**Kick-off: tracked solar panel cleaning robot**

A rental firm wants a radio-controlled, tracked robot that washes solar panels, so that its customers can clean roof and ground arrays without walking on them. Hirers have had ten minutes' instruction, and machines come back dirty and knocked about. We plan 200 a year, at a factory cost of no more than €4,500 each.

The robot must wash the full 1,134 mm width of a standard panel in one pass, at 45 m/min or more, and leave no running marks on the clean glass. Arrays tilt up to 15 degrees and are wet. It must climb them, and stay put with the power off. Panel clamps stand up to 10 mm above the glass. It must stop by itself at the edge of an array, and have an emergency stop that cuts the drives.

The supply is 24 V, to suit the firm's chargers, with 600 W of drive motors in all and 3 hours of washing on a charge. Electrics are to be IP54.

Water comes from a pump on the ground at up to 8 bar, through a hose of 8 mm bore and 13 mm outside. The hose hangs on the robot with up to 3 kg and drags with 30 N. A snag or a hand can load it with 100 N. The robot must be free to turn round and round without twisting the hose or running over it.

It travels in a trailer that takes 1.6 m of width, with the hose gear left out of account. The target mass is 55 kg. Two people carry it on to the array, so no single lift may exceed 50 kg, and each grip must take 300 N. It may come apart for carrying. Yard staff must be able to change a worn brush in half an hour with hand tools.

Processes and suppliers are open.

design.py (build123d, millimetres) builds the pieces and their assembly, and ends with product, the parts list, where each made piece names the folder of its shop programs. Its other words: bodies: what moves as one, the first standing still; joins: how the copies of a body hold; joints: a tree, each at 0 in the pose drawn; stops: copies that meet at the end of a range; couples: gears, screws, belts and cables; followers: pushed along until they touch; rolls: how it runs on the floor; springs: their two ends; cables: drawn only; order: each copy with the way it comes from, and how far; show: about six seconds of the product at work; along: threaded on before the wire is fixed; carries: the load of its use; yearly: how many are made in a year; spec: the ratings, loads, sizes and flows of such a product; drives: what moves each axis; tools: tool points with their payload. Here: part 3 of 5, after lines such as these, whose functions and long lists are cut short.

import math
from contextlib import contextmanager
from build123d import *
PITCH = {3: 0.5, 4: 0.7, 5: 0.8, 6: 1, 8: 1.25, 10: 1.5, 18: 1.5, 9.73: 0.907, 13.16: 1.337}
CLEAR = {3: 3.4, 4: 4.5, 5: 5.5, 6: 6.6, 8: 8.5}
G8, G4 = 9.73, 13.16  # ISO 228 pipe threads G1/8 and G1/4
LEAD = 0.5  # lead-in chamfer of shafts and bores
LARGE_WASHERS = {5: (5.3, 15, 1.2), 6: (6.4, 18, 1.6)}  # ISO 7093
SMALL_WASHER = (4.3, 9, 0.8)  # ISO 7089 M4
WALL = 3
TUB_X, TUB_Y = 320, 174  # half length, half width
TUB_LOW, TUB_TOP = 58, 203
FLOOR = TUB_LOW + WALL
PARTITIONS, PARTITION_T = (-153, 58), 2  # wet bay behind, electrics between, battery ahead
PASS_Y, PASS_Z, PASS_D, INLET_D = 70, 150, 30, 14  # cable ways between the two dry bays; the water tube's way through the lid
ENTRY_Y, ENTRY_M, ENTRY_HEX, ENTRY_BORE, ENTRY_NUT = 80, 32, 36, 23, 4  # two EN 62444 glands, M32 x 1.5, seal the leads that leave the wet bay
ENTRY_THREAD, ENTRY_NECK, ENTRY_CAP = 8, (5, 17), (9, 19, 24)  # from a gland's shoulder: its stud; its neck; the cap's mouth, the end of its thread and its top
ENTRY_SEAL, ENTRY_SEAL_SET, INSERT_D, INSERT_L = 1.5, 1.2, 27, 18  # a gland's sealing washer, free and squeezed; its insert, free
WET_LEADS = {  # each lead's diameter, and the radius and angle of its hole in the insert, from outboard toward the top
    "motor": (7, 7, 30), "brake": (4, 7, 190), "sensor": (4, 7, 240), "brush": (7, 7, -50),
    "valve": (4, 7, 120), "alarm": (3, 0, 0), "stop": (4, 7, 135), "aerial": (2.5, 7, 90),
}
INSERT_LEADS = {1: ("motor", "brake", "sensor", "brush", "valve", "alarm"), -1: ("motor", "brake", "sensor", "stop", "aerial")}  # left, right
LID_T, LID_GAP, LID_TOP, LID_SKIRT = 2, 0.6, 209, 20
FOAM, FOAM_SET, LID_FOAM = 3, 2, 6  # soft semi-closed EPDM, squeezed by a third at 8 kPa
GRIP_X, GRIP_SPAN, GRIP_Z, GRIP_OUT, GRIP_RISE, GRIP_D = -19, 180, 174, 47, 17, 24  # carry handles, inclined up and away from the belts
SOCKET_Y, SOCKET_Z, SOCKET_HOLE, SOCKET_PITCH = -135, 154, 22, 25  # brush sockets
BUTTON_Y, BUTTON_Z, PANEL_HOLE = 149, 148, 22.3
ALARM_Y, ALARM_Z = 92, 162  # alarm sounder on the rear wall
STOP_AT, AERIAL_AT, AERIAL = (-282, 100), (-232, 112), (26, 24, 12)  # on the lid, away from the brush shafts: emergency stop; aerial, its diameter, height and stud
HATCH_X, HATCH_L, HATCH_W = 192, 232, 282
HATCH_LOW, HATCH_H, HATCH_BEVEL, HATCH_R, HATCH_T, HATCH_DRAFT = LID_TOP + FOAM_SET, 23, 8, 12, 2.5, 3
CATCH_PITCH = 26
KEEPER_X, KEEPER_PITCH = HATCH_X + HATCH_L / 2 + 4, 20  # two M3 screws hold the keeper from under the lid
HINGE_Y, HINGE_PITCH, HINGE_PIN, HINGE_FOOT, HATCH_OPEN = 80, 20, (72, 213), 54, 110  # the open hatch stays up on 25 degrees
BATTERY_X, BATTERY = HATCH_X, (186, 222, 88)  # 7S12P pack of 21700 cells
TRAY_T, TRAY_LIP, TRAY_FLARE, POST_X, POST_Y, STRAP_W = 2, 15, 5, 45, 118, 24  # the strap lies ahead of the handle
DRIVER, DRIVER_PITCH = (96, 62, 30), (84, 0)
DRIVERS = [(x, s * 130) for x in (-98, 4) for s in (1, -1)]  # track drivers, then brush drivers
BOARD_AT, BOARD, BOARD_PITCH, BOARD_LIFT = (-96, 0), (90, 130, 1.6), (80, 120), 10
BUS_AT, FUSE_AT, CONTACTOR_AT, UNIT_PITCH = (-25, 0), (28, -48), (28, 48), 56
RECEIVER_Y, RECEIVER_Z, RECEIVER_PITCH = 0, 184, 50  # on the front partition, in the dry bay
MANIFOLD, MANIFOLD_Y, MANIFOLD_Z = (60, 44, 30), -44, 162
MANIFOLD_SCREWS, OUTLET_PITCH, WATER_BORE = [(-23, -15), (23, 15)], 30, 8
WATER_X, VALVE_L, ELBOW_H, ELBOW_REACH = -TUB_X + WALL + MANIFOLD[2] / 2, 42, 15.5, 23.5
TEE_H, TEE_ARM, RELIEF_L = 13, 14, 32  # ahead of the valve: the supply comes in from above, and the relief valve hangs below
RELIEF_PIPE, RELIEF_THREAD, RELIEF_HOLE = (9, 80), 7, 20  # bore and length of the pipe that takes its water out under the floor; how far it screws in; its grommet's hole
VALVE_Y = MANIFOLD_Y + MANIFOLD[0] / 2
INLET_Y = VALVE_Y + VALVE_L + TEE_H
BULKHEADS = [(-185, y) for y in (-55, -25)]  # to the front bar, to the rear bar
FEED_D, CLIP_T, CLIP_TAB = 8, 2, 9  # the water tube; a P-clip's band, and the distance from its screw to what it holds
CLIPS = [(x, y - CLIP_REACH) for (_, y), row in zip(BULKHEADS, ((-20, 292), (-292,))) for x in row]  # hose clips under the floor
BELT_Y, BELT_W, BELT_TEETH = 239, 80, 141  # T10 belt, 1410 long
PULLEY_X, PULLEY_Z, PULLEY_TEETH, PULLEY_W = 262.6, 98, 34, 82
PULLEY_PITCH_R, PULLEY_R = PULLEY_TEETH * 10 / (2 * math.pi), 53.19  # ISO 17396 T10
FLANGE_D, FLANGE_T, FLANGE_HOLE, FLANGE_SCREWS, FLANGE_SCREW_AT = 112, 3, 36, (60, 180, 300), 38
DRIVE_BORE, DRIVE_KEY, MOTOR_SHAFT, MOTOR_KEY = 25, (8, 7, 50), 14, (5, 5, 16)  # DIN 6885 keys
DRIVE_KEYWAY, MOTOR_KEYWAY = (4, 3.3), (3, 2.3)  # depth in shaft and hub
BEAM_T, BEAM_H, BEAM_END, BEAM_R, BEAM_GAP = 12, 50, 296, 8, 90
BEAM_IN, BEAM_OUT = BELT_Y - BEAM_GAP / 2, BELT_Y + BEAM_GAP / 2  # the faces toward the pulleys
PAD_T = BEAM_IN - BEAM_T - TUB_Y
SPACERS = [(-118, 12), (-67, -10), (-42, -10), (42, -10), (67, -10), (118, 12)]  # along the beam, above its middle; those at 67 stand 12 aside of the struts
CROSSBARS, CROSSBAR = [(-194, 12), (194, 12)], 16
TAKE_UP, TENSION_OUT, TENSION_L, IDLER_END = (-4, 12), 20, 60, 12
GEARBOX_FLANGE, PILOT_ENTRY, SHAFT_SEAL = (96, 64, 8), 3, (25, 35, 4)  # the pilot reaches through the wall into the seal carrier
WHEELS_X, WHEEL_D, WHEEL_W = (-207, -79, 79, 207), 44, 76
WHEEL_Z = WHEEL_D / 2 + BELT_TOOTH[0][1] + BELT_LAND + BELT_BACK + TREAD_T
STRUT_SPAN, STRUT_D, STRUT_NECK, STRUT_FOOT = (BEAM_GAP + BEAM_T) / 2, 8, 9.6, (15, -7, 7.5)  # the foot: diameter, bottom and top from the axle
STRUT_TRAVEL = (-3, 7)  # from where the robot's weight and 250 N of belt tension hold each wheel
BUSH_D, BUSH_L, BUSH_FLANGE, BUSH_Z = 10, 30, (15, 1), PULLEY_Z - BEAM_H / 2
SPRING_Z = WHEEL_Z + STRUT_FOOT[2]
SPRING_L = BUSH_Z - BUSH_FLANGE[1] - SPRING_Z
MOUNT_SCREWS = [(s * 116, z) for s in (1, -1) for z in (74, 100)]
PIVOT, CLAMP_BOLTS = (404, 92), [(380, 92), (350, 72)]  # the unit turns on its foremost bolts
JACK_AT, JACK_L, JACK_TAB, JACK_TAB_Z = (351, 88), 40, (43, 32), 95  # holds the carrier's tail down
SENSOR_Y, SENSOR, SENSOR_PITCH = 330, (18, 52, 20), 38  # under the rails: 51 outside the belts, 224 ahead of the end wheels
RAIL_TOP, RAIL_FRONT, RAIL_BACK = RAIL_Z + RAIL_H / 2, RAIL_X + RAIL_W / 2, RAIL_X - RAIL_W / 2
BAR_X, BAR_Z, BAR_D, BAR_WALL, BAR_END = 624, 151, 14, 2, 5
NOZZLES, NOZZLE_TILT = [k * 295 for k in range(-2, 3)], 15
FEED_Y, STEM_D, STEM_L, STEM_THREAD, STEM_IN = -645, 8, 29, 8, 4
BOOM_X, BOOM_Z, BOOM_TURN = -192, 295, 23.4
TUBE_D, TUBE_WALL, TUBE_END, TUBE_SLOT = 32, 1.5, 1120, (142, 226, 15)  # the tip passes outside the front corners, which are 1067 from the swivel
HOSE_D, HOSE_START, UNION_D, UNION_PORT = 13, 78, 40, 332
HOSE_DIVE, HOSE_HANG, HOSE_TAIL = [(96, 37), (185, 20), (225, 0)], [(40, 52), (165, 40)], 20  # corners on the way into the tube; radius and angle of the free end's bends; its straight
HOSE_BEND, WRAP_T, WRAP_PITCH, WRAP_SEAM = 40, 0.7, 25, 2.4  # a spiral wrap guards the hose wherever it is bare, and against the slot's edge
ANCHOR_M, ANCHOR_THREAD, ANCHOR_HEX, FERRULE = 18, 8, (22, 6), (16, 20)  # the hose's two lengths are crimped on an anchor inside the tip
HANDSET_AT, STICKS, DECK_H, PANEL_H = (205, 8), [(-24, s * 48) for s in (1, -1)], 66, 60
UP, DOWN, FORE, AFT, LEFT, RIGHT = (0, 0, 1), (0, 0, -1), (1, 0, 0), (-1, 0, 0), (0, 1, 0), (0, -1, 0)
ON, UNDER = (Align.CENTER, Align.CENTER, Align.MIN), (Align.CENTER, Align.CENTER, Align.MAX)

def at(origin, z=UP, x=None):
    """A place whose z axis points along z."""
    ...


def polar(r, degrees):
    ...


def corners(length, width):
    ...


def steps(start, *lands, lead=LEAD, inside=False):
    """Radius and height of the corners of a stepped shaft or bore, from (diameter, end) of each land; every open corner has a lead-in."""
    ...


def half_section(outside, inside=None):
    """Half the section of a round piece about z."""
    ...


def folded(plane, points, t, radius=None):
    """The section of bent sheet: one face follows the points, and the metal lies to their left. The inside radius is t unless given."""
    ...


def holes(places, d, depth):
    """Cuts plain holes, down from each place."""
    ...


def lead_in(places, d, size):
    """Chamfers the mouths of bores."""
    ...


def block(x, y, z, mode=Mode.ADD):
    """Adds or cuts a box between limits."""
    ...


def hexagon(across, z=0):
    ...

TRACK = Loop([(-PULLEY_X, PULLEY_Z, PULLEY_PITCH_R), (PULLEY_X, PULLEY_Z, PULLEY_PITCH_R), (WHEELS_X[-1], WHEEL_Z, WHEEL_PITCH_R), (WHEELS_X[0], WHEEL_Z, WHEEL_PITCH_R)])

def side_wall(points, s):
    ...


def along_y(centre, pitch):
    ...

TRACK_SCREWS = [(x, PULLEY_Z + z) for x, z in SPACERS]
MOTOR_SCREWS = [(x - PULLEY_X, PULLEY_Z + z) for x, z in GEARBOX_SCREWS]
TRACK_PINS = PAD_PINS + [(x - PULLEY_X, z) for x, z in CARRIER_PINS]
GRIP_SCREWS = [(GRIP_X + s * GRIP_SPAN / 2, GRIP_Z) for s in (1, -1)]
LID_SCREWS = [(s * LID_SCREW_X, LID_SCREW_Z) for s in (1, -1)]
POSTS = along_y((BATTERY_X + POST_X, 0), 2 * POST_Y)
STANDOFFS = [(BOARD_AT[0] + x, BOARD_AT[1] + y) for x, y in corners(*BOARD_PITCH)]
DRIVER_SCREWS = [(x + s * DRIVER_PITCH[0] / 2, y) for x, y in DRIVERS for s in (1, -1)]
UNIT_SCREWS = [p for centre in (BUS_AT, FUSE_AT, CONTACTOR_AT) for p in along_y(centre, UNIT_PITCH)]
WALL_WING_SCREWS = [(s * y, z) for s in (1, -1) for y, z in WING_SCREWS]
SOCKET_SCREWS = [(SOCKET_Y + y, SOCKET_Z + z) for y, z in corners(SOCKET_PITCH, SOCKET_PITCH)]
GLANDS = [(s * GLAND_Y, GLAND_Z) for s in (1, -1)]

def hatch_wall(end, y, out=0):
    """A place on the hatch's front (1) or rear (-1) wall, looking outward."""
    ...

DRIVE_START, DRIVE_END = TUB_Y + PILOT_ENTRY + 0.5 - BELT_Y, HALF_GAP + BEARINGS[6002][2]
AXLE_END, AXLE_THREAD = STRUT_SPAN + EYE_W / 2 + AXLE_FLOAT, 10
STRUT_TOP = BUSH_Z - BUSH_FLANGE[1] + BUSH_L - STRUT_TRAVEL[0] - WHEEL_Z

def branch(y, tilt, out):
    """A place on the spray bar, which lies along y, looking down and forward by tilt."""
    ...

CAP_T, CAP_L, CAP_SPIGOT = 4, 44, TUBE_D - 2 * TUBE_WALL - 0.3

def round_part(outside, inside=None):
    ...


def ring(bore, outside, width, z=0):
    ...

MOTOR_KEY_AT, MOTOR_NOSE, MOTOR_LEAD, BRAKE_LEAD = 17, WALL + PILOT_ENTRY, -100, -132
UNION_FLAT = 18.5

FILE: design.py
def make_hose_fitting():
    """Nipple, swivel nut and crimped ferrule."""
    start = HOSE_START - UNION_FLAT
    with BuildPart() as fitting:
        revolve(half_section(steps(-7, (G4, 0), (12, start - 19), (16, start), lead=0.8)), Axis.Z)
        extrude(hexagon(16), 7)
        extrude(hexagon(19, 17), 17)
        holes([(0, 0, start)], 6, start + 7)
    return fitting.part


def hose_points():
    """The ends of the free end's bends and of its straight: outward and upward from the boom's axis, with the heading there."""
    x, z, heading, points = TUBE_END + CAP_T, 0, 0, []
    for radius, angle in HOSE_HANG:
        dx, dz = polar(2 * radius * math.sin(math.radians(angle / 2)), heading - angle / 2)
        x, z, heading = x + dx, z + dz, heading - angle
        points.append((x, z, heading))
    dx, dz = polar(HOSE_TAIL, heading)
    return points + [(x + dx, z + dz, heading)]


ANCHOR_ENDS = (-ANCHOR_HEX[1] - FERRULE[1], ANCHOR_THREAD + FERRULE[1])


def make_hose_anchor():
    """A double hose tail with both ferrules crimped; its hexagon bears on the cap at z = 0."""
    (start, end), (across, high) = ANCHOR_ENDS, ANCHOR_HEX
    with BuildPart() as anchor:
        revolve(half_section(steps(start, (FERRULE[0], -high / 2), (ANCHOR_M, ANCHOR_THREAD), (FERRULE[0], end))), Axis.Z)
        extrude(hexagon(across), -high)
        holes([(0, 0, end)], 6, end - start)
    return anchor.part


def spiral_wrap(path):
    """One strip wound round the hose, lofted through its section at every 30 degrees; the path lies in the plane y = 0."""
    width, bore = WRAP_PITCH - WRAP_SEAM, HOSE_D / 2

    def on_hose(along, radius, angle):
        (up, across), u = polar(radius, angle), along / path.length
        return path @ u + Vector(LEFT) * across + (path % u).cross(Vector(RIGHT)) * up

    sections, half_turns = [], int(2 * (path.length - width) / WRAP_PITCH)
    for k in range(6 * half_turns + 1):
        inner, outer = ([on_hose(k * WRAP_PITCH / 12 + j * width / 4, r, 30 * k) for j in range(5)] for r in (bore, bore + WRAP_T))
        sections.append(Wire([Spline(*inner).edge(), Line(inner[-1], outer[-1]).edge(), Spline(*outer[::-1]).edge(), Line(outer[0], inner[0]).edge()]))
    with BuildPart() as wrap:
        add(Solid.make_loft(sections))
    return wrap.part


def make_root_wrap():
    """From the union's fitting into the tube, past the end of the slot."""
    with BuildLine(Plane.XZ) as path:
        FilletPolyline((HOSE_START + 1, UNION_PORT - BOOM_Z), *HOSE_DIVE, (TUBE_SLOT[1] + WRAP_PITCH, 0), radius=HOSE_BEND)
    return spiral_wrap(path.wire())


def make_tail_wrap():
    """On the free end, from just outside the cap to the coupling."""
    (radius, _), (*bends, end) = HOSE_HANG[0], [(x, z) for x, z, _ in hose_points()]
    with BuildLine(Plane.XZ) as path:
        CenterArc((TUBE_END + CAP_T, -radius), radius, 75, 15 - HOSE_HANG[0][1])
        RadiusArc(*bends, HOSE_HANG[1][0])
        Line(bends[-1], end)
    return spiral_wrap(path.wire())


def make_hose_coupling():
    with BuildPart() as coupling:
        revolve(half_section(steps(0, (14.6, 20), (17, 35), lead=0.6)), Axis.Z)
        holes([(0, 0, 35)], 6, 35)
        holes([(0, 0, 35)], 11, 14)
    return coupling.part


def make_carry_handle():
    """Its bow leans toward +y, and leaves 35 to the wall for the fingers."""
    half, reach = GRIP_SPAN / 2, math.hypot(GRIP_OUT, GRIP_RISE)
    with BuildPart() as handle:
        with BuildLine(Plane((0, 0, 0), x_dir=FORE, z_dir=(0, -GRIP_OUT, GRIP_RISE))) as path:
            FilletPolyline((-half - 3, -16), (-half + 10, reach), (half - 10, reach), (half + 3, -16), radius=24)
        with BuildSketch(Plane(path.line @ 0, z_dir=path.line % 0)):
            Circle(GRIP_D / 2)
        sweep(path=path.line)
        split(bisect_by=Plane.XY)
        holes([at((s * half, 0, 0), DOWN) for s in (1, -1)], 6, 11)
    return handle.part


def make_gland():
    with BuildPart() as gland:
        revolve(half_section(steps(-8, (12, 0), (14, 17), (11, 21), lead=1)), Axis.Z)
        extrude(hexagon(15), 5)
        holes([(0, 0, 21)], 4, 29)
    return gland.part


def make_partition_gland():
    """The leads' plugs pass through its bore; the insert sits on a shoulder in its neck."""
    start, end = ENTRY_NECK
    with BuildPart() as gland:
        revolve(half_section(steps(-ENTRY_THREAD, (ENTRY_M, end))), Axis.Z)
        extrude(hexagon(ENTRY_HEX), start)
        holes([(0, 0, end)], ENTRY_BORE, end + ENTRY_THREAD)
        holes([(0, 0, end)], INSERT_D, end - start)
        lead_in([(0, 0, end)], INSERT_D, LEAD)
    return gland.part


def make_partition_gland_cap():
    """Its cone closes the insert on the leads."""
    mouth, cone, top = ENTRY_CAP
    with BuildPart() as cap:
        extrude(hexagon(ENTRY_HEX, mouth), cone - mouth)
        revolve(half_section(steps(mouth, (ENTRY_HEX - 1, top), lead=2)), Axis.Z)
        holes([at((0, 0, mouth), DOWN)], ENTRY_M, cone - mouth)
        revolve(half_section([(INSERT_D / 2, cone), (ENTRY_BORE / 2, top - LEAD), (ENTRY_BORE / 2 + LEAD, top)]), Axis.Z, mode=Mode.SUBTRACT)
    return cap.part


def make_gland_insert(s):
    """For the left (1) or right (-1) gland: a hole for each lead, and none to spare; +y is up."""
    with BuildPart() as insert:
        Cylinder(INSERT_D / 2, INSERT_L, align=ON)
        for lead in INSERT_LEADS[s]:  # each lead is laid in through a slit, which closes and isn't drawn
            d, out, clock = WET_LEADS[lead]
            across, up = polar(out, clock)
            holes([(-s * across, up, INSERT_L)], d, INSERT_L)
    return insert.part


SOCKET_OUT, PLUG_OUT, SOCKET_IN = 18, 72, 14
PLUG_SHELL, PLUG_SHELL_END = 27, 36
LUG, LUG_W, LATCH_BARB = (8, 12), 6, 0.7  # a ramped lug on the socket keys the plug, and the latch drops behind it


def make_brush_socket():
    with BuildPart() as socket:
        revolve(half_section(steps(-SOCKET_IN, (SOCKET_HOLE, 0), (22, SOCKET_OUT), lead=0)), Axis.Z)
        with BuildSketch():
            RectangleRounded(SOCKET_PITCH + 8, SOCKET_PITCH + 8, 4)
        extrude(amount=4)
        with BuildSketch(Plane.YZ):
            Polygon((10, LUG[0]), (PLUG_SHELL / 2, LUG[0]), (PLUG_SHELL / 2 - 1, LUG[1]), (10, LUG[1]), align=None)
        extrude(amount=LUG_W / 2, both=True)
        holes([(x, y, 4) for x, y in corners(SOCKET_PITCH, SOCKET_PITCH)], 3, 4)
        holes([(0, 0, SOCKET_OUT)], 17, 11)
    return socket.part


def make_brush_plug():
    """A flat-sided shell with a panel for the fingers on each side, then the cable gland and its nut; +y is up."""
    half = PLUG_SHELL / 2
    with BuildPart() as plug:
        with BuildSketch(Plane.XY.offset(5)):
            RectangleRounded(PLUG_SHELL, PLUG_SHELL, 6)
        extrude(amount=PLUG_SHELL_END - 5)
        revolve(half_section(steps(PLUG_SHELL_END - 2, (24, 44), (22, 52), (18, PLUG_OUT), lead=1)), Axis.Z)
        extrude(hexagon(21, 55), 12)
        for s in (1, -1):
            block((s * half, s * (half - 0.6)), (-5, 5), (11, 28), Mode.SUBTRACT)
        add(ring(16.8, 22, SOCKET_OUT - 5, 5), mode=Mode.SUBTRACT)
        holes([at((0, 0, 5), DOWN)], 17, 3)
        block((-LUG_W / 2, LUG_W / 2), (10, half), (5, LUG[1]), Mode.SUBTRACT)
    return plug.part


def make_plug_latch():
    """Lies on the plug's shell; a thumb on its raised tail frees the plug."""
    top = PLUG_SHELL / 2
    with BuildPart() as latch:
        extrude(folded(Plane.YZ, [(top + 3, PLUG_SHELL_END), (top, PLUG_SHELL_END - 10), (top, 5)], 1.2), 6, both=True)
        block((-2.5, 2.5), (top - LATCH_BARB, top), (5, LUG[0]))
    return latch.part


def make_power_button():
    with BuildPart() as button:
        revolve(half_section(steps(-30, (19, -16), (22, 0), (25, 2.2))), Axis.Z)
        add(ring(17, 18, 1, 1.2), mode=Mode.SUBTRACT)
    return button.part


def make_sounder():
    with BuildPart() as sounder:
        revolve(half_section(steps(-30, (19, -16), (22, 0), (28, 12), lead=1)), Axis.Z)
        holes([(0, 0, 12), *((*polar(7, a), 12) for a in range(0, 360, 60))], 2.5, 2)
    return sounder.part


ESTOP_D, ESTOP_COLLAR, ESTOP_COLLAR_H, ESTOP_HEAD, ESTOP_HEAD_H, ESTOP_RISE, ESTOP_TRAVEL = 22, 29.5, 11, 40, 19, 39, 5
ESTOP_PANEL, ESTOP_THREAD, ESTOP_NUT, ESTOP_NUT_H, ESTOP_DEEP, ESTOP_LEAD = 2, 13, 29, 6, 33, (17, 27)  # the lead leaves this far from the axis, and under the panel


def make_stop_body():
    with BuildPart() as body:
        Cylinder(ESTOP_COLLAR / 2, ESTOP_COLLAR_H, align=ON)
        fillet(body.edges().group_by(Axis.Z)[-1], 1.2)
        Cylinder(ESTOP_D / 2, ESTOP_THREAD, rotation=(180, 0, 0), align=ON)
        with Locations((0, 0, ESTOP_COLLAR_H)):
            Cylinder(0.41 * ESTOP_D + 0.15, 2 * ESTOP_TRAVEL + 2, mode=Mode.SUBTRACT)  # the head's stem slides here
    return body.part


def make_stop_head():
    with BuildPart() as head:
        with Locations((0, 0, ESTOP_RISE - ESTOP_HEAD_H / 2)):
            Cylinder(ESTOP_HEAD / 2, ESTOP_HEAD_H)
        fillet(head.edges().group_by(Axis.Z)[-1], 0.5 * ESTOP_HEAD_H)
        fillet(head.edges().group_by(Axis.Z)[0], 1.5)
        with Locations((0, 0, ESTOP_COLLAR_H - 0.8)):
            Cylinder(0.41 * ESTOP_D, ESTOP_RISE - ESTOP_COLLAR_H - 2, align=ON)
        with BuildSketch(Plane.XY.offset(ESTOP_RISE)):  # arrows that show the way to turn
            for a in (0, 120, 240):
                SlotArc(CenterArc((0, 0), 0.19 * ESTOP_HEAD, a, 60), 0.035 * ESTOP_HEAD)
                with Locations(Location((*polar(0.19 * ESTOP_HEAD, a), 0), (0, 0, a + 30))):
                    RegularPolygon(0.07 * ESTOP_HEAD, 3)
        extrude(amount=-0.7, mode=Mode.SUBTRACT)
    return head.part


def make_stop_nut():
    with BuildPart() as nut:
        with Locations((0, 0, -ESTOP_PANEL - ESTOP_NUT_H / 2)):
            Cylinder(ESTOP_NUT / 2, ESTOP_NUT_H)
            with PolarLocations(ESTOP_NUT / 2, 12):
                Cylinder(0.05 * ESTOP_NUT, ESTOP_NUT_H, mode=Mode.SUBTRACT)
            Cylinder(ESTOP_D / 2, ESTOP_NUT_H, mode=Mode.SUBTRACT)
    return nut.part


def make_stop_contacts():
    """Potted, with their lead moulded in; they clip on to the body from behind."""
    out, down = ESTOP_LEAD
    with BuildPart() as contacts:
        with Locations((0, 0, -ESTOP_THREAD)):
            Cylinder(ESTOP_D / 2, ESTOP_DEEP - ESTOP_THREAD, align=UNDER)
        fillet(contacts.edges().group_by(Axis.Z)[0], 1.5)
        with Locations(at((0, 0, -down), FORE)):
            Cylinder(4, out, align=ON)
    return contacts.part


SENSOR_SOCKET, SENSOR_PLUG = 8, 30


def make_edge_sensor():
    """Hangs under the rail and looks down; its M8 socket points to -y."""
    _, length, high = SENSOR
    with BuildPart() as sensor:
        Box(*SENSOR, align=UNDER)
        fillet(sensor.edges().filter_by(Axis.Z), 3)
        with Locations(at((0, -length / 2, -high / 2), RIGHT)):
            Cylinder(4, SENSOR_SOCKET, align=ON)
        holes(along_y((0, 0), SENSOR_PITCH), CLEAR[5], high)
        holes([at((x, y, -high), DOWN) for x, y in along_y((0, 0), 12)], 9, 1)
    return sensor.part


def make_sensor_plug():
    with BuildPart() as plug:
        revolve(half_section(steps(1, (10.5, 10), (9, SENSOR_PLUG))), Axis.Z)
        holes([at((0, 0, 1), DOWN)], 8, SENSOR_SOCKET - 1)
    return plug.part


DRIVER_STRIP, UNIT_THREAD = (24, DRIVER[2] + 8), 7


def make_driver():
    """Its terminals lie toward -y."""
    length, width, high = DRIVER
    with BuildPart() as driver:
        Box(*DRIVER, align=ON)
        for y in range(-10, 30, 6):
            block((-length / 2 + 12, length / 2 - 12), (y, y + 3.5), (high - 10, high), Mode.SUBTRACT)
        block((-length / 2 + 6, length / 2 - 6), (-DRIVER_STRIP[0] - 5, -DRIVER_STRIP[0] + 5), (high, DRIVER_STRIP[1]))
        holes([at((s * DRIVER_PITCH[0] / 2, 0, 0), DOWN) for s in (1, -1)], 4, UNIT_THREAD)
    return driver.part


def floor_unit(width, high, studs, stud_top):
    with BuildPart() as unit:
        Box(width, UNIT_PITCH + 14, high, align=ON)
        fillet(unit.edges().filter_by(Axis.Z), 4)
        with Locations(*studs):
            Cylinder(3.5, stud_top, align=ON)
        holes([at((x, y, 0), DOWN) for x, y in along_y((0, 0), UNIT_PITCH)], 4, UNIT_THREAD)
    return unit.part


FUSE_STUDS, FUSE_TAP, FUSE_TOP = along_y((0, 0), 30), (0, -31), 30
CONTACTOR_STUDS, CONTACTOR_TOP, COIL_TOP = along_y((0, 0), 20), 62, 12
BUS_STUDS, BUS_TOP = [(x, y) for x in (-8, 8) for y in (-28, -14, 0, 14, 28)], 26


def make_fuse_holder():
    """The main fuse lies on one side of the input stud, and the control feed's blade fuse on the other."""
    with BuildPart() as holder:
        add(floor_unit(24, 18, [*FUSE_STUDS, FUSE_TAP], FUSE_TOP))
        block((-6, 6), (-8, 8), (18, 25))
        block((-8, 8), (-25, -21), (18, 26))
    return holder.part


def make_contactor():
    with BuildPart() as contactor:
        add(floor_unit(40, COIL_TOP, CONTACTOR_STUDS, CONTACTOR_TOP))
        Cylinder(19, CONTACTOR_TOP - 10, align=ON)
    return contactor.part


def make_bus_bars():
    """Each outer stud of the plus bar has a blade fuse of its own."""
    with BuildPart() as bars:
        add(floor_unit(30, 18, BUS_STUDS, BUS_TOP))
        for _, y in BUS_STUDS[:2] + BUS_STUDS[3:5]:
            block((-2, 2), (y - 5.5, y + 5.5), (18, 24))
    return bars.part


def make_receiver():
    with BuildPart() as receiver:
        Box(RECEIVER_PITCH + 10, 26, 30, align=ON)
        fillet(receiver.edges().filter_by(Axis.Z), 3)
        holes([at((s * RECEIVER_PITCH / 2, 0, 0), DOWN) for s in (1, -1)], 3, 7)
    return receiver.part


def make_aerial():
    """An upright stub, with the lid as its ground plane."""
    d, high, stud = AERIAL
    return round_part([(stud / 2, -stud), (stud / 2, 0), (d / 2, 0), (d / 2, 4), (0.3 * d, high - 2), (0.2 * d, high)])


BATTERY_SOCKET = (-52, -PASS_Y)


def make_battery():
    with BuildPart() as battery:
        Box(*BATTERY, align=ON)
        fillet(battery.edges().filter_by(Axis.Z), 6)
        chamfer(battery.edges().group_by(Axis.Z)[0], 3)
        with Locations((*BATTERY_SOCKET, BATTERY[2])):
            Cylinder(11, 10, align=ON)
        block((-7, 7), (-55, 55), (BATTERY[2], BATTERY[2] + 28))
        block((-7, 7), (-43, 43), (BATTERY[2], BATTERY[2] + 20), Mode.SUBTRACT)
    return battery.part


def make_battery_plug():
    with BuildPart() as plug:
        revolve(half_section(steps(0, (28, 14), (24, 32), lead=1)), Axis.Z)
        with Locations(at((0, 0, 20), AFT)):
            Cylinder(9, 22, align=ON)
        holes([at((0, 0, 0), DOWN)], 22, 10)
    return plug.part


def make_catch():
    with BuildPart() as catch:
        block((-21, 21), (-6, 5), (0, 8))
        with BuildSketch(Plane.XZ.offset(6)):
            Polygon((-15, 8), (15, 8), (13, 18), (-13, 18), align=None)
        extrude(amount=11, dir=LEFT)
        holes([at((s * CATCH_PITCH / 2, 0, 0), DOWN) for s in (1, -1)], 3, 7)
    return catch.part


def make_keeper():
    """Its top meets the catch, which leans with the hatch's wall."""
    with BuildPart() as keeper:
        block((-3, 6), (-15, 15), (0, 6))
        holes([(x, y, 6) for x, y in along_y((0, 0), KEEPER_PITCH)], 3, 6)
        with Locations(Pos(HATCH_X - KEEPER_X, 0, FOAM_SET) * hatch_wall(1, 0)):
            block((-21, 21), (-6, 5), (0, 18), Mode.SUBTRACT)
    return keeper.part


HINGE_W, HINGE_T, HINGE_KNUCKLE = 32, 1.5, 3
HINGE_FROM_HATCH = Pos(HATCH_X - HINGE_PIN[0], 0, HATCH_LOW - HINGE_PIN[1])


def make_hinge_foot():
    """The origin is on the pin."""
    drop, foot = HINGE_PIN[1] - LID_TOP, HINGE_FOOT - HINGE_PIN[0]
    with BuildPart() as leaf:
        block((foot - 6, 0), (-HINGE_W / 2, HINGE_W / 2), (-drop, HINGE_T - drop))
        Cylinder(HINGE_KNUCKLE, HINGE_W, rotation=(90, 0, 0))
        block((-HINGE_KNUCKLE - 1, HINGE_KNUCKLE + 1), (-6.1, 6.1), (-drop, drop), Mode.SUBTRACT)
        Cylinder(1.5, HINGE_W, rotation=(90, 0, 0))
        holes([(foot, s * HINGE_PITCH / 2, HINGE_T - drop) for s in (1, -1)], CLEAR[3], HINGE_T)
    return leaf.part


def make_hinge_leaf():
    with BuildPart() as leaf:
        with Locations(HINGE_FROM_HATCH * hatch_wall(-1, 0)):
            block((-HINGE_W / 2, HINGE_W / 2), (-2.8, 6), (0, HINGE_T))
            block((-6, 6), (-6, 0), (0, HINGE_T + 1))
            holes([(s * HINGE_PITCH / 2, 0, HINGE_T) for s in (1, -1)], CLEAR[3], HINGE_T)
        with Locations(Rot(0, HATCH_OPEN, 0)):  # the lug that meets the foot
            block((-8, -2), (-6, 6), (LID_TOP + HINGE_T - HINGE_PIN[1], 1.5))
        Cylinder(HINGE_KNUCKLE, 12, rotation=(90, 0, 0))
        Cylinder(1.55, 12, rotation=(90, 0, 0), mode=Mode.SUBTRACT)
    return leaf.part


def both_sides(points):
    return points[::-1] + [(x, -y) for x, y in points]


WELL_D, WELL_DEEP, SCREEN, KEYS = 52, 10, (47, 44, 62), [(x, s * 41) for x in (32, 47, 62) for s in (1, -1)]
KNOBS, TOGGLES, PLATE = [(-74, s * 12) for s in (1, -1)], (-80, 52), (-46, 42, 30)
GRIP_H, HANDSET_OUTLINE = 54, [(-88, 34), (-80, 68), (-52, 79), (-8, 77), (82, 70)]


def make_handset():
    """Its display lies toward +x."""
    with BuildPart() as case:
        with BuildSketch() as shell:
            Polygon(*both_sides(HANDSET_OUTLINE), align=None)
            fillet(shell.vertices(), 12)
        extrude(amount=GRIP_H, dir=UP)
        fillet(case.edges().group_by(Axis.Z)[-1], 8)
        chamfer(case.edges().group_by(Axis.Z)[0], 10)
        with BuildSketch(Plane.XY.offset(GRIP_H - 10)) as deck:
            Polygon(*both_sides([(-84, 24), (-52, 70), (-30, 80), (0, 72), (12, 46), (12, 20)]), align=None)
            fillet(deck.vertices(), 20)
        extrude(amount=DECK_H - GRIP_H + 10, dir=UP)
        chamfer(case.edges().group_by(Axis.Z)[-1], 3)
        with BuildSketch(Plane.XY.offset(GRIP_H - 10)):
            with Locations((SCREEN[0], 0)):
                RectangleRounded(62, 108, 7)
        extrude(amount=PANEL_H - GRIP_H + 10)
        block((77, 84), (-48, 48), (0, GRIP_H - 8), Mode.SUBTRACT)
        holes([(x, y, DECK_H) for x, y in STICKS], WELL_D, WELL_DEEP)
        with Locations(*[(x, y, DECK_H) for x, y in STICKS]):
            Cone(WELL_D / 2, WELL_D / 2 + 2, 4, align=UNDER, mode=Mode.SUBTRACT)
        with Locations((SCREEN[0], 0, PANEL_H - 1)):
            add(make_pad(*SCREEN[1:], 1), mode=Mode.SUBTRACT)
        holes([at((77, y, 12), FORE) for y in (-40, -8, 10)], 6, 4)
        with BuildSketch(Plane.YZ.offset(77)):  # the seams of the case and of its socket cover
            with Locations((0, 18)):
                Rectangle(96, 0.8)
            with Locations((33, 30)):
                RectangleRounded(26, 20, 2)
                RectangleRounded(24.4, 18.4, 1.2, mode=Mode.SUBTRACT)
        extrude(amount=-0.6, mode=Mode.SUBTRACT)
        block((-12, 2), (-3, 3), (DECK_H - 2, DECK_H), Mode.SUBTRACT)
        holes([spot * Pos(0, 0, 12) for spot in toggle_places()], 9, 12)
    return case.part


def toggle_places():
    """One switch stands on each shoulder, and one points away from it."""
    x, y = TOGGLES
    return [place for s in (1, -1) for place in (Pos(x + 8, s * (y + 2), GRIP_H - 1), at((x - 1, s * y, GRIP_H - 20), AFT))]


def make_gimbal():
    return round_part([(WELL_D / 2, 0), (WELL_D / 2, 3), (17, 3), (14, 7), (6, 9)])


def make_stick():
    return round_part(steps(0, (4, 8), (9, 20), lead=1))


def make_pad(length, width, high):
    with BuildPart() as pad:
        with BuildSketch():
            RectangleRounded(length, width, 3)
        extrude(amount=high)
    return pad.part


def make_knob():
    return round_part(steps(0, (11, 11), lead=1))


def make_toggle():
    return round_part([(4, 0), (4, 3), (1.5, 3), (2.2, 18)])


def make_handset_stop():
    """Stands on the plate between the sticks, a little lower than they do."""
    return round_part(steps(0, (14, 4), (26, 14), lead=1))

# ================================================================ where every copy sits, in the order in which it is fitted
# Threads without a lock nut are set in medium threadlocker. Screws, dowels and clinch nuts in the cabinet's skin and the wet bay's partition are bedded in sealant, as are the track pads,
# and the front partition's grommets are packed with putty once the leads are in. None of these is drawn
PLACES, BODIES, JOINS, JOINTS, STOPS, COUPLES, FOLLOWERS, SPRINGS, DRIVES = {}, {"chassis": []}, [], [], [], [], [], [], []
BENCHES = [[]]


def direction(place, way=UP):
    return [round(v, 6) for v in (place * Pos(*way)).position - place.position]


def place(name, places, body="chassis"):
    """Names the copies of a piece, and gives them to a body."""
    copies = []
    for spot in places if isinstance(places, list) else [places]:
        PLACES.setdefault(name, []).append(spot)
        copies.append(f"{name}-{len(PLACES[name])}")
    BODIES.setdefault(body, []).extend(copies)
    return copies


def step(copies, way=None, travel=40, **how):
    BENCHES[-1].append({"put": copies, **({"from": list(way), "travel": travel} if way and BENCHES[-1] else {}), **how})


def put(name, places, body="chassis", way=None, travel=40, join=None, **how):
    """Fits copies from their own +z, or from way. join: the copy or copies that they are joined to, and how."""
    copies, ways = place(name, places, body), {}
    for copy, spot in zip(copies, PLACES[name][-len(copies):]):
        ways.setdefault(None if how else tuple(way or direction(spot)), []).append(copy)
    for way, alike in ways.items():
        step(alike, way, travel, **how)
    if join:
        others = join[0] if isinstance(join[0], list) else [join[0]] * len(copies)
        JOINS.extend([copy, other, join[1]] for copy, other in zip(copies, others))
    return copies if isinstance(places, list) else copies[0]


@contextmanager
def aside(name, way=None, travel=40, **how):
    """What is put within is built on a bench, and then fitted as one."""
    BENCHES.append([])
    yield
    BENCHES[-2].append({"group": name, "steps": BENCHES.pop()})
    step(["@" + name], way, travel, **how)


SCREWS = {}


def screws(kind, m, length, places, body="chassis", black=False):
    name = f"{'Black ' + kind.lower() if black else kind} screw M{m}x{length}"
    SCREWS[name] = (kind, m, length, black)
    return put(name, places, body, travel=length + 6)


def clinch(m, places, sheet, body="chassis"):
    return put(f"Clinch nut M{m}", places, body, travel=10, join=(sheet, "press"))


def bearing(size, spot, shaft_body, housing, housing_body, way, floats=False):
    """Presses a bearing into its housing, or slides it in, and gives the inner ring."""
    inner, outer = place(f"Bearing {size} inner", spot, shaft_body) + place(f"Bearing {size} outer", spot, housing_body)
    if not floats:
        JOINS.append([outer, housing, "press"])
    step([inner, outer], way, 70)
    return inner


def hinge(name, on, point, axis, moves=None, **more):
    JOINTS.append({"name": name, "type": "hinge", "on": on, "moves": moves or name, "at": list(point), "axis": list(axis), **more})


ENDS = {"front": Location(), "rear": Rot(0, 0, 180)}
SIDES = {"left": 1, "right": -1}


def on_wall(end, y, z, out=0, inside=False):
    """A place on an end wall's outer face, or on its inner one."""
    return ENDS[end] * (at((TUB_X - WALL - out, y, z), AFT) if inside else at((TUB_X + out, y, z), FORE))


def on_floor(points, up=0):
    return [Pos(x, y, FLOOR + up) for x, y in points]


def under_floor(points, down=0):
    return [at((x, y, TUB_LOW - down), DOWN) for x, y in points]


def fit_tub():
    tub = put("Tub", Location())
    walls = {end: put(f"{end.title()} wall", on_wall(end, 0, 0), way=UP, travel=160, join=(tub, "weld")) for end in ENDS}  # TIG, sealed all round
    for name, x in zip(("Partition", "Radio partition"), PARTITIONS):
        walls[name] = put(name, at((x + PARTITION_T, 0, 0), FORE), way=UP, travel=160, join=(tub, "weld"))  # TIG, sealed along floor and sides
    put("Partition grommet", [at((PARTITIONS[1] + PARTITION_T, s * PASS_Y, PASS_Z), FORE) for s in (1, -1)], travel=12, join=(walls["Radio partition"], "snap"))
    put("Floor grommet", Pos(WATER_X, INLET_Y, FLOOR), travel=10, join=(tub, "snap"))
    for end in ENDS:
        clinch(6, [on_wall(end, y, z, inside=True) for y, z in MOUNT_SCREWS], walls[end])
        clinch(5, [on_wall(end, y, z, inside=True) for y, z in WALL_WING_SCREWS], walls[end])
        put("Gland", [on_wall(end, y, z) for y, z in GLANDS], travel=20)
        put("Gland nut", [on_wall(end, y, z, inside=True) for y, z in GLANDS], travel=10)
    put("Rivet nut", side_wall(LID_SCREWS, 1) + side_wall(LID_SCREWS, -1), travel=20, join=(tub, "crimp"))  # the collar that folds up behind the wall isn't drawn
    clinch(5, on_floor(CLIPS), tub)
    put("Standoff", [Pos(x, y, TUB_LOW) for x, y in STANDOFFS], way=DOWN, travel=20, join=(tub, "press"))


def fit_pulley_flanges(middle, body):
    for turn in (Location(), Rot(180, 0, 0)):
        face = middle * turn * Pos(0, 0, PULLEY_W / 2)
        put("Pulley flange", face, body)
        screws("Countersunk", 3, 10, [face * Pos(*polar(FLANGE_SCREW_AT, a), FLANGE_T) for a in FLANGE_SCREWS], body)

def fit_track(side, s):
    out, inward = (0, s, 0), (0, -s, 0)
    drive, idler = f"{side} track", f"{side} idler"

    def spot(x, y, z, looks=out, x_dir=FORE):
        return at((x, s * y, z), looks, x_dir)

    def on_beam(points, y, looks=out):
        return [spot(x, y, PULLEY_Z + z, looks) for x, z in points]

    axis = spot(-PULLEY_X, BELT_Y, PULLEY_Z, x_dir=UP)
    gap_x, gap_z = polar(1, 90 - math.degrees(-2 * PULLEY_X % (TRACK.length / BELT_TEETH) / PULLEY_PITCH_R))
    idler_axis = spot(PULLEY_X, BELT_Y, PULLEY_Z, x_dir=(gap_x, 0, gap_z))
    suspension, struts, wheels = [f"{side} suspension {k}" for k in range(1, len(WHEELS_X) + 1)], {}, []

    def fit_struts(beam, y):
        """Each strut is built up with its spring and bush, and pressed into the beam from below."""
        for k, (x, body) in enumerate(zip(WHEELS_X, suspension)):
            eye = spot(x, y, WHEEL_Z, UP, LEFT)
            with aside(f"{beam} strut {k + 1}", DOWN, 50):
                strut = put("Strut", eye, body)
                spring = put("End spring" if abs(x) == WHEELS_X[-1] else "Spring", spot(x, y, SPRING_Z, UP), body, travel=80)
                bush = put("Guide bush", spot(x, y, BUSH_Z, UP), travel=50)
                washer = put("Washer M4", eye * Pos(0, 0, STRUT_TOP), body)
                screws("Button", 4, 8, [eye * Pos(0, 0, STRUT_TOP + SMALL_WASHER[2])], body)
            JOINS.append([bush, beam, "press"])
            SPRINGS.append({"copy": spring, "from": [body, [x, s * y, SPRING_Z]], "to": ["chassis", [x, s * y, SPRING_Z + SPRING_L]]})
            struts.setdefault(body, (washer, strut, bush))

    with aside(f"{side} track unit", out, 60):
        inner = put(f"{side.title()} inner beam", spot(0, BEAM_IN, PULLEY_Z))
        inner_ring = bearing(6805, spot(-PULLEY_X, BEAM_IN, PULLEY_Z, inward), drive, inner, "chassis", out)
        shaft = put("Drive shaft", axis, drive, join=(inner_ring, "press"))
        put("Drive key", axis * Pos(DRIVE_BORE / 2 - DRIVE_KEYWAY[0], 0, 0), drive, UP, 10)
        fit_struts(inner, BELT_Y - STRUT_SPAN)
        pins = put("Track pin", on_beam(TRACK_PINS, TUB_Y - WALL + 0.5), way=inward, join=(inner, "press"))
        pad = put("Track pad", spot(0, TUB_Y + PAD_T, PULLEY_Z, x_dir=(-s, 0, 0)), way=inward)
        with aside(f"{side} seal", inward):
            carrier = put("Seal carrier", spot(-PULLEY_X, TUB_Y, PULLEY_Z, inward))
            put("Shaft seal", spot(-PULLEY_X, TUB_Y + PILOT_ENTRY, PULLEY_Z), way=inward, join=(carrier, "press"))
        JOINS.extend([[pins[1 if side == "left" else 0], pad, "press"], [pins[2], carrier, "press"]])  # the left pad lies end for end; the other two dowels stand in the slots
        put("Spacer", on_beam(SPACERS, BEAM_IN))
        put("Crossbar", on_beam(CROSSBARS, BEAM_IN))
        screws("Button", 6, 25, on_beam(CROSSBARS, BEAM_IN - BEAM_T, inward))
        for k, (x, axle_body) in enumerate(zip(WHEELS_X, suspension), 1):
            wheel_body = f"{side} wheel {k}"
            with aside(f"{side} road wheel {k}", out):
                wheel = put("Road wheel", spot(x, BELT_Y, WHEEL_Z), wheel_body)
                seats = [bearing(6001, spot(x, BELT_Y - WHEEL_W / 2, WHEEL_Z), axle_body, wheel, wheel_body, inward)]
                axle = put("Wheel axle", spot(x, BELT_Y, WHEEL_Z, x_dir=UP), axle_body, travel=110)
                seats += [bearing(6001, spot(x, BELT_Y + WHEEL_W / 2, WHEEL_Z, inward), axle_body, wheel, wheel_body, out)]
            JOINS.extend([r, axle, "press"] for r in seats)
            screws("Button", 5, 8, [spot(x, BELT_Y - AXLE_END, WHEEL_Z, inward)], axle_body)
            washer, strut, bush = struts[axle_body]
            JOINTS.append({"name": axle_body, "type": "slide", "on": "chassis", "moves": axle_body, "at": [x, s * BELT_Y, WHEEL_Z], "axis": list(UP), "range": list(STRUT_TRAVEL)})
            STOPS.extend({"joint": axle_body, "at": end, "between": [copy, bush]} for end, copy in zip(STRUT_TRAVEL, (washer, strut)))
            hinge(wheel_body, axle_body, (x, s * BELT_Y, WHEEL_Z), LEFT)
            wheels.append((wheel_body, wheel))
        # Both pulleys are laid in the endless belt, and slide on with it; with the idler back, its guide is sprung past the road wheels.
        # The belt is changed the same way, with the outer beam unscrewed.
        with aside(f"{side} belt set", out, 120):
            with aside(f"{side} drive pulley"):
                pulley = put("Drive pulley", axis, drive)
                fit_pulley_flanges(axis, drive)
            with aside(f"{side} idler pulley", out):
                idle_pulley = put("Idler pulley", idler_axis, idler)
                seats = [bearing(6002, spot(PULLEY_X, BELT_Y - PULLEY_W / 2, PULLEY_Z), "chassis", idle_pulley, idler, inward)]
                axle = put("Idler axle", spot(PULLEY_X, BELT_Y, PULLEY_Z), travel=110)
                seats += [bearing(6002, spot(PULLEY_X, BELT_Y + PULLEY_W / 2, PULLEY_Z, inward), "chassis", idle_pulley, idler, out)]
                fit_pulley_flanges(idler_axis, idler)
            JOINS.extend([r, axle, "press"] for r in seats)
            belt, tread = (place(name, spot(0, BELT_Y, 0, RIGHT))[0] for name in ("Track belt", "Track tread"))
            step([belt, tread], in_place="wound")
        put("Pulley collar", axis, drive)
        with aside(f"{side} outer beam", out):
            outer = put(f"{side.title()} outer beam", spot(0, BEAM_OUT, PULLEY_Z, inward))
            bearing(6002, spot(-PULLEY_X, BEAM_OUT, PULLEY_Z), drive, outer, "chassis", inward)
            fit_struts(outer, BELT_Y + STRUT_SPAN)
        screws("Button", 6, 25, on_beam(SPACERS + CROSSBARS, BEAM_OUT + BEAM_T))
        put("Large washer M6", axis * Pos(0, 0, DRIVE_END), drive)
        screws("Button", 6, 12, [axis * Pos(0, 0, DRIVE_END + LARGE_WASHERS[6][2])], drive)
        for x, body in zip(WHEELS_X, suspension):
            screws("Button", 5, 8, [spot(x, BELT_Y + AXLE_END, WHEEL_Z)], body)
        ends = [spot(BEAM_END, BELT_Y + a * STRUT_SPAN, PULLEY_Z, FORE, LEFT) for a in (-1, 1)]
        put("Lock nut M5", ends)
        put("Tension bolt", [end * Pos(0, 0, TENSION_OUT) for end in ends], travel=80)
    screws("Cap", 6, 35, [spot(x, TUB_Y - WALL, z, inward) for x, z in TRACK_SCREWS])
    with aside(f"{side} gearmotor", path=[[0, -s * 32, 0], [0, 0, 160]]):
        case = place("Track motor", spot(-PULLEY_X, TUB_Y - WALL, PULLEY_Z, x_dir=(-s, 0, 0)))
        output = place("Track motor output", spot(-PULLEY_X, TUB_Y - WALL, PULLEY_Z, x_dir=UP), drive)
        step(case + output)
        put("Motor key", spot(-PULLEY_X, TUB_Y - WALL + MOTOR_KEY_AT, PULLEY_Z + MOTOR_SHAFT / 2 - MOTOR_KEYWAY[0], x_dir=UP), drive, UP, 10)
    screws("Cap", 5, 30, [spot(x, TUB_Y - WALL - GEARBOX_FLANGE[2], z, inward) for x, z in MOTOR_SCREWS])
    put("Carry handle", spot(GRIP_X, TUB_Y, GRIP_Z, x_dir=(-s, 0, 0)))
    screws("Button", 6, 12, [spot(x, TUB_Y - WALL, z, inward) for x, z in GRIP_SCREWS])
    hinge(drive, "chassis", axis.position, LEFT)
    hinge(idler, "chassis", idler_axis.position, LEFT)
    COUPLES.extend({"follows": body, "drive": drive, "between": [copy, pulley], "belt": belt} for body, copy in [(idler, idle_pulley), *wheels])
    DRIVES.append({"joint": drive, "by": case + output, "rated": 8.6, "peak": 17, "speed": 900, "brake": True})


def fit_water():
    face = on_wall("rear", -MANIFOLD_Y, MANIFOLD_Z, MANIFOLD[2], inside=True).position
    manifold = at(face, FORE, RIGHT)
    with aside("water set", path=[[8, 0, 0], [0, 0, 80]]):
        put("Manifold", manifold)
        put("Push-in fitting", [manifold * Pos(s * OUTLET_PITCH / 2, 0, 0) for s in (1, -1)])
        put("Valve", at((WATER_X, VALVE_Y, MANIFOLD_Z), LEFT, FORE))
        put("Inlet tee", at((WATER_X, VALVE_Y + VALVE_L, MANIFOLD_Z), LEFT, UP))
        put("Push-in fitting", at((WATER_X, INLET_Y, MANIFOLD_Z + TEE_ARM)))
        put("Relief valve", at((WATER_X, INLET_Y, MANIFOLD_Z - TEE_ARM), DOWN))
    screws("Button", 5, 12, [on_wall("rear", x - MANIFOLD_Y, MANIFOLD_Z + z) for x, z in MANIFOLD_SCREWS])
    put("Relief pipe", at((WATER_X, INLET_Y, MANIFOLD_Z - TEE_ARM - RELIEF_L + RELIEF_THREAD), DOWN), travel=RELIEF_PIPE[1])  # from below, in thread sealant
    port = on_wall("rear", -MANIFOLD_Y, MANIFOLD_Z, -WALL)
    step(place("Gauge", port) + place("Gauge dial", port * Pos(0, 0, 32)), AFT)
    for (x, y), way in zip(BULKHEADS, (FORE, AFT)):
        put("Bulkhead elbow", at((x, y, TUB_LOW), DOWN, way))
    put("Bulkhead nut", on_floor(BULKHEADS))
    put("Hose clip", [at((x, y, TUB_LOW), DOWN, AFT) for x, y in CLIPS])
    screws("Button", 5, 8, under_floor(CLIPS, CLIP_T))


BATTERY_Z = FLOOR + TRAY_T + FOAM_SET


def fit_electrics():
    for end in ENDS:
        put("Brush socket", on_wall(end, SOCKET_Y, SOCKET_Z))
        screws("Button", 3, 6, [on_wall(end, y, z, inside=True) for y, z in SOCKET_SCREWS])
    put("Power button", on_wall("front", BUTTON_Y, BUTTON_Z))
    put("Button nut", on_wall("front", BUTTON_Y, BUTTON_Z, inside=True))
    put("Sounder", on_wall("rear", -ALARM_Y, ALARM_Z))
    put("Button nut", on_wall("rear", -ALARM_Y, ALARM_Z, inside=True))
    put("Driver", [Pos(x, y, FLOOR) * Rot(0, 0, 0 if y > 0 else 180) for x, y in DRIVERS], travel=160)
    for name, centre in (("Bus bars", BUS_AT), ("Fuse holder", FUSE_AT), ("Contactor", CONTACTOR_AT)):
        put(name, on_floor([centre]), travel=160)
    screws("Button", 4, 8, under_floor(DRIVER_SCREWS + UNIT_SCREWS))
    put("Controller board", Pos(*BOARD_AT, TUB_LOW + BOARD_LIFT), travel=160)
    screws("Button", 3, 6, [Pos(x, y, TUB_LOW + BOARD_LIFT + BOARD[2]) for x, y in STANDOFFS])
    put("Receiver", at((PARTITIONS[1], RECEIVER_Y, RECEIVER_Z), AFT), travel=15)
    screws("Button", 3, 8, [at((PARTITIONS[1] + PARTITION_T, RECEIVER_Y + s * RECEIVER_PITCH / 2, RECEIVER_Z), FORE) for s in (1, -1)])
    tray = put("Battery tray", on_floor([(BATTERY_X, 0)]), travel=160)
    put("Battery pad", on_floor([(BATTERY_X, 0)], TRAY_T), travel=160, join=(tray, "glue"))
    put("Spacer", on_floor(POSTS, TRAY_T), travel=160)
    screws("Button", 6, 16, under_floor(POSTS))
    put("Battery", Pos(BATTERY_X, 0, BATTERY_Z), travel=160)
    put("Battery strap", on_floor([(BATTERY_X + POST_X, 0)], TRAY_T + BEAM_GAP), travel=60)
    put("Thumb screw", on_floor(POSTS, TRAY_T + BEAM_GAP + WALL), travel=22)
    put("Battery plug", Pos(BATTERY_X + BATTERY_SOCKET[0], BATTERY_SOCKET[1], BATTERY_Z + BATTERY[2]))


def fit_partition_glands():
    """The leads are drawn through cap and gland and laid into the insert; then the cap is tightened."""
    glands = [at((PARTITIONS[0] - ENTRY_SEAL_SET, s * ENTRY_Y, PASS_Z), AFT, RIGHT) for s in SIDES.values()]
    for side, gland in zip(SIDES, glands):
        with aside(f"{side} partition gland", AFT, 15):
            put("Partition gland", gland)
            put("Partition gland seal", gland * Rot(180, 0, 0), travel=15)
    put("Partition gland nut", [at((PARTITIONS[0] + PARTITION_T, s * ENTRY_Y, PASS_Z), FORE) for s in SIDES.values()], travel=10)
    inserts = [put(f"{side.title()} gland insert", gland * Pos(0, 0, ENTRY_NECK[0]), travel=20) for side, gland in zip(SIDES, glands)]
    put("Partition gland cap", glands, travel=20, join=(inserts, "clamp"))


CLAMPS = [(x, s, z) for x, z in [*CLAMP_BOLTS[::-1], PIVOT] for s in (1, -1)]
SENSOR_SCREWS = [y for s in (1, -1) for _, y in along_y((0, s * SENSOR_Y), SENSOR_PITCH)]
FEED_TURN = 25  # the feed elbow's tail points this far toward the end plate, away from the tufts
FEED_ELBOW = Pos(BAR_X, 0, BAR_Z) * branch(FEED_Y, NOZZLE_TILT, STEM_IN + STEM_L - STEM_THREAD) * Rot(0, 0, -90 - FEED_TURN)


def jack_turn(tilt):
    """Degrees of the jack screw that let the brush unit take that tilt, as the carrier meets the rim of its head."""
    high, lean = RAIL_TOP + WALL - PIVOT[1], math.radians(tilt)
    arm = PIVOT[0] - JACK_AT[0] - math.copysign(5, tilt)
    return round(360 / PITCH[6] * (high / math.cos(lean) - high - arm * math.tan(lean)))
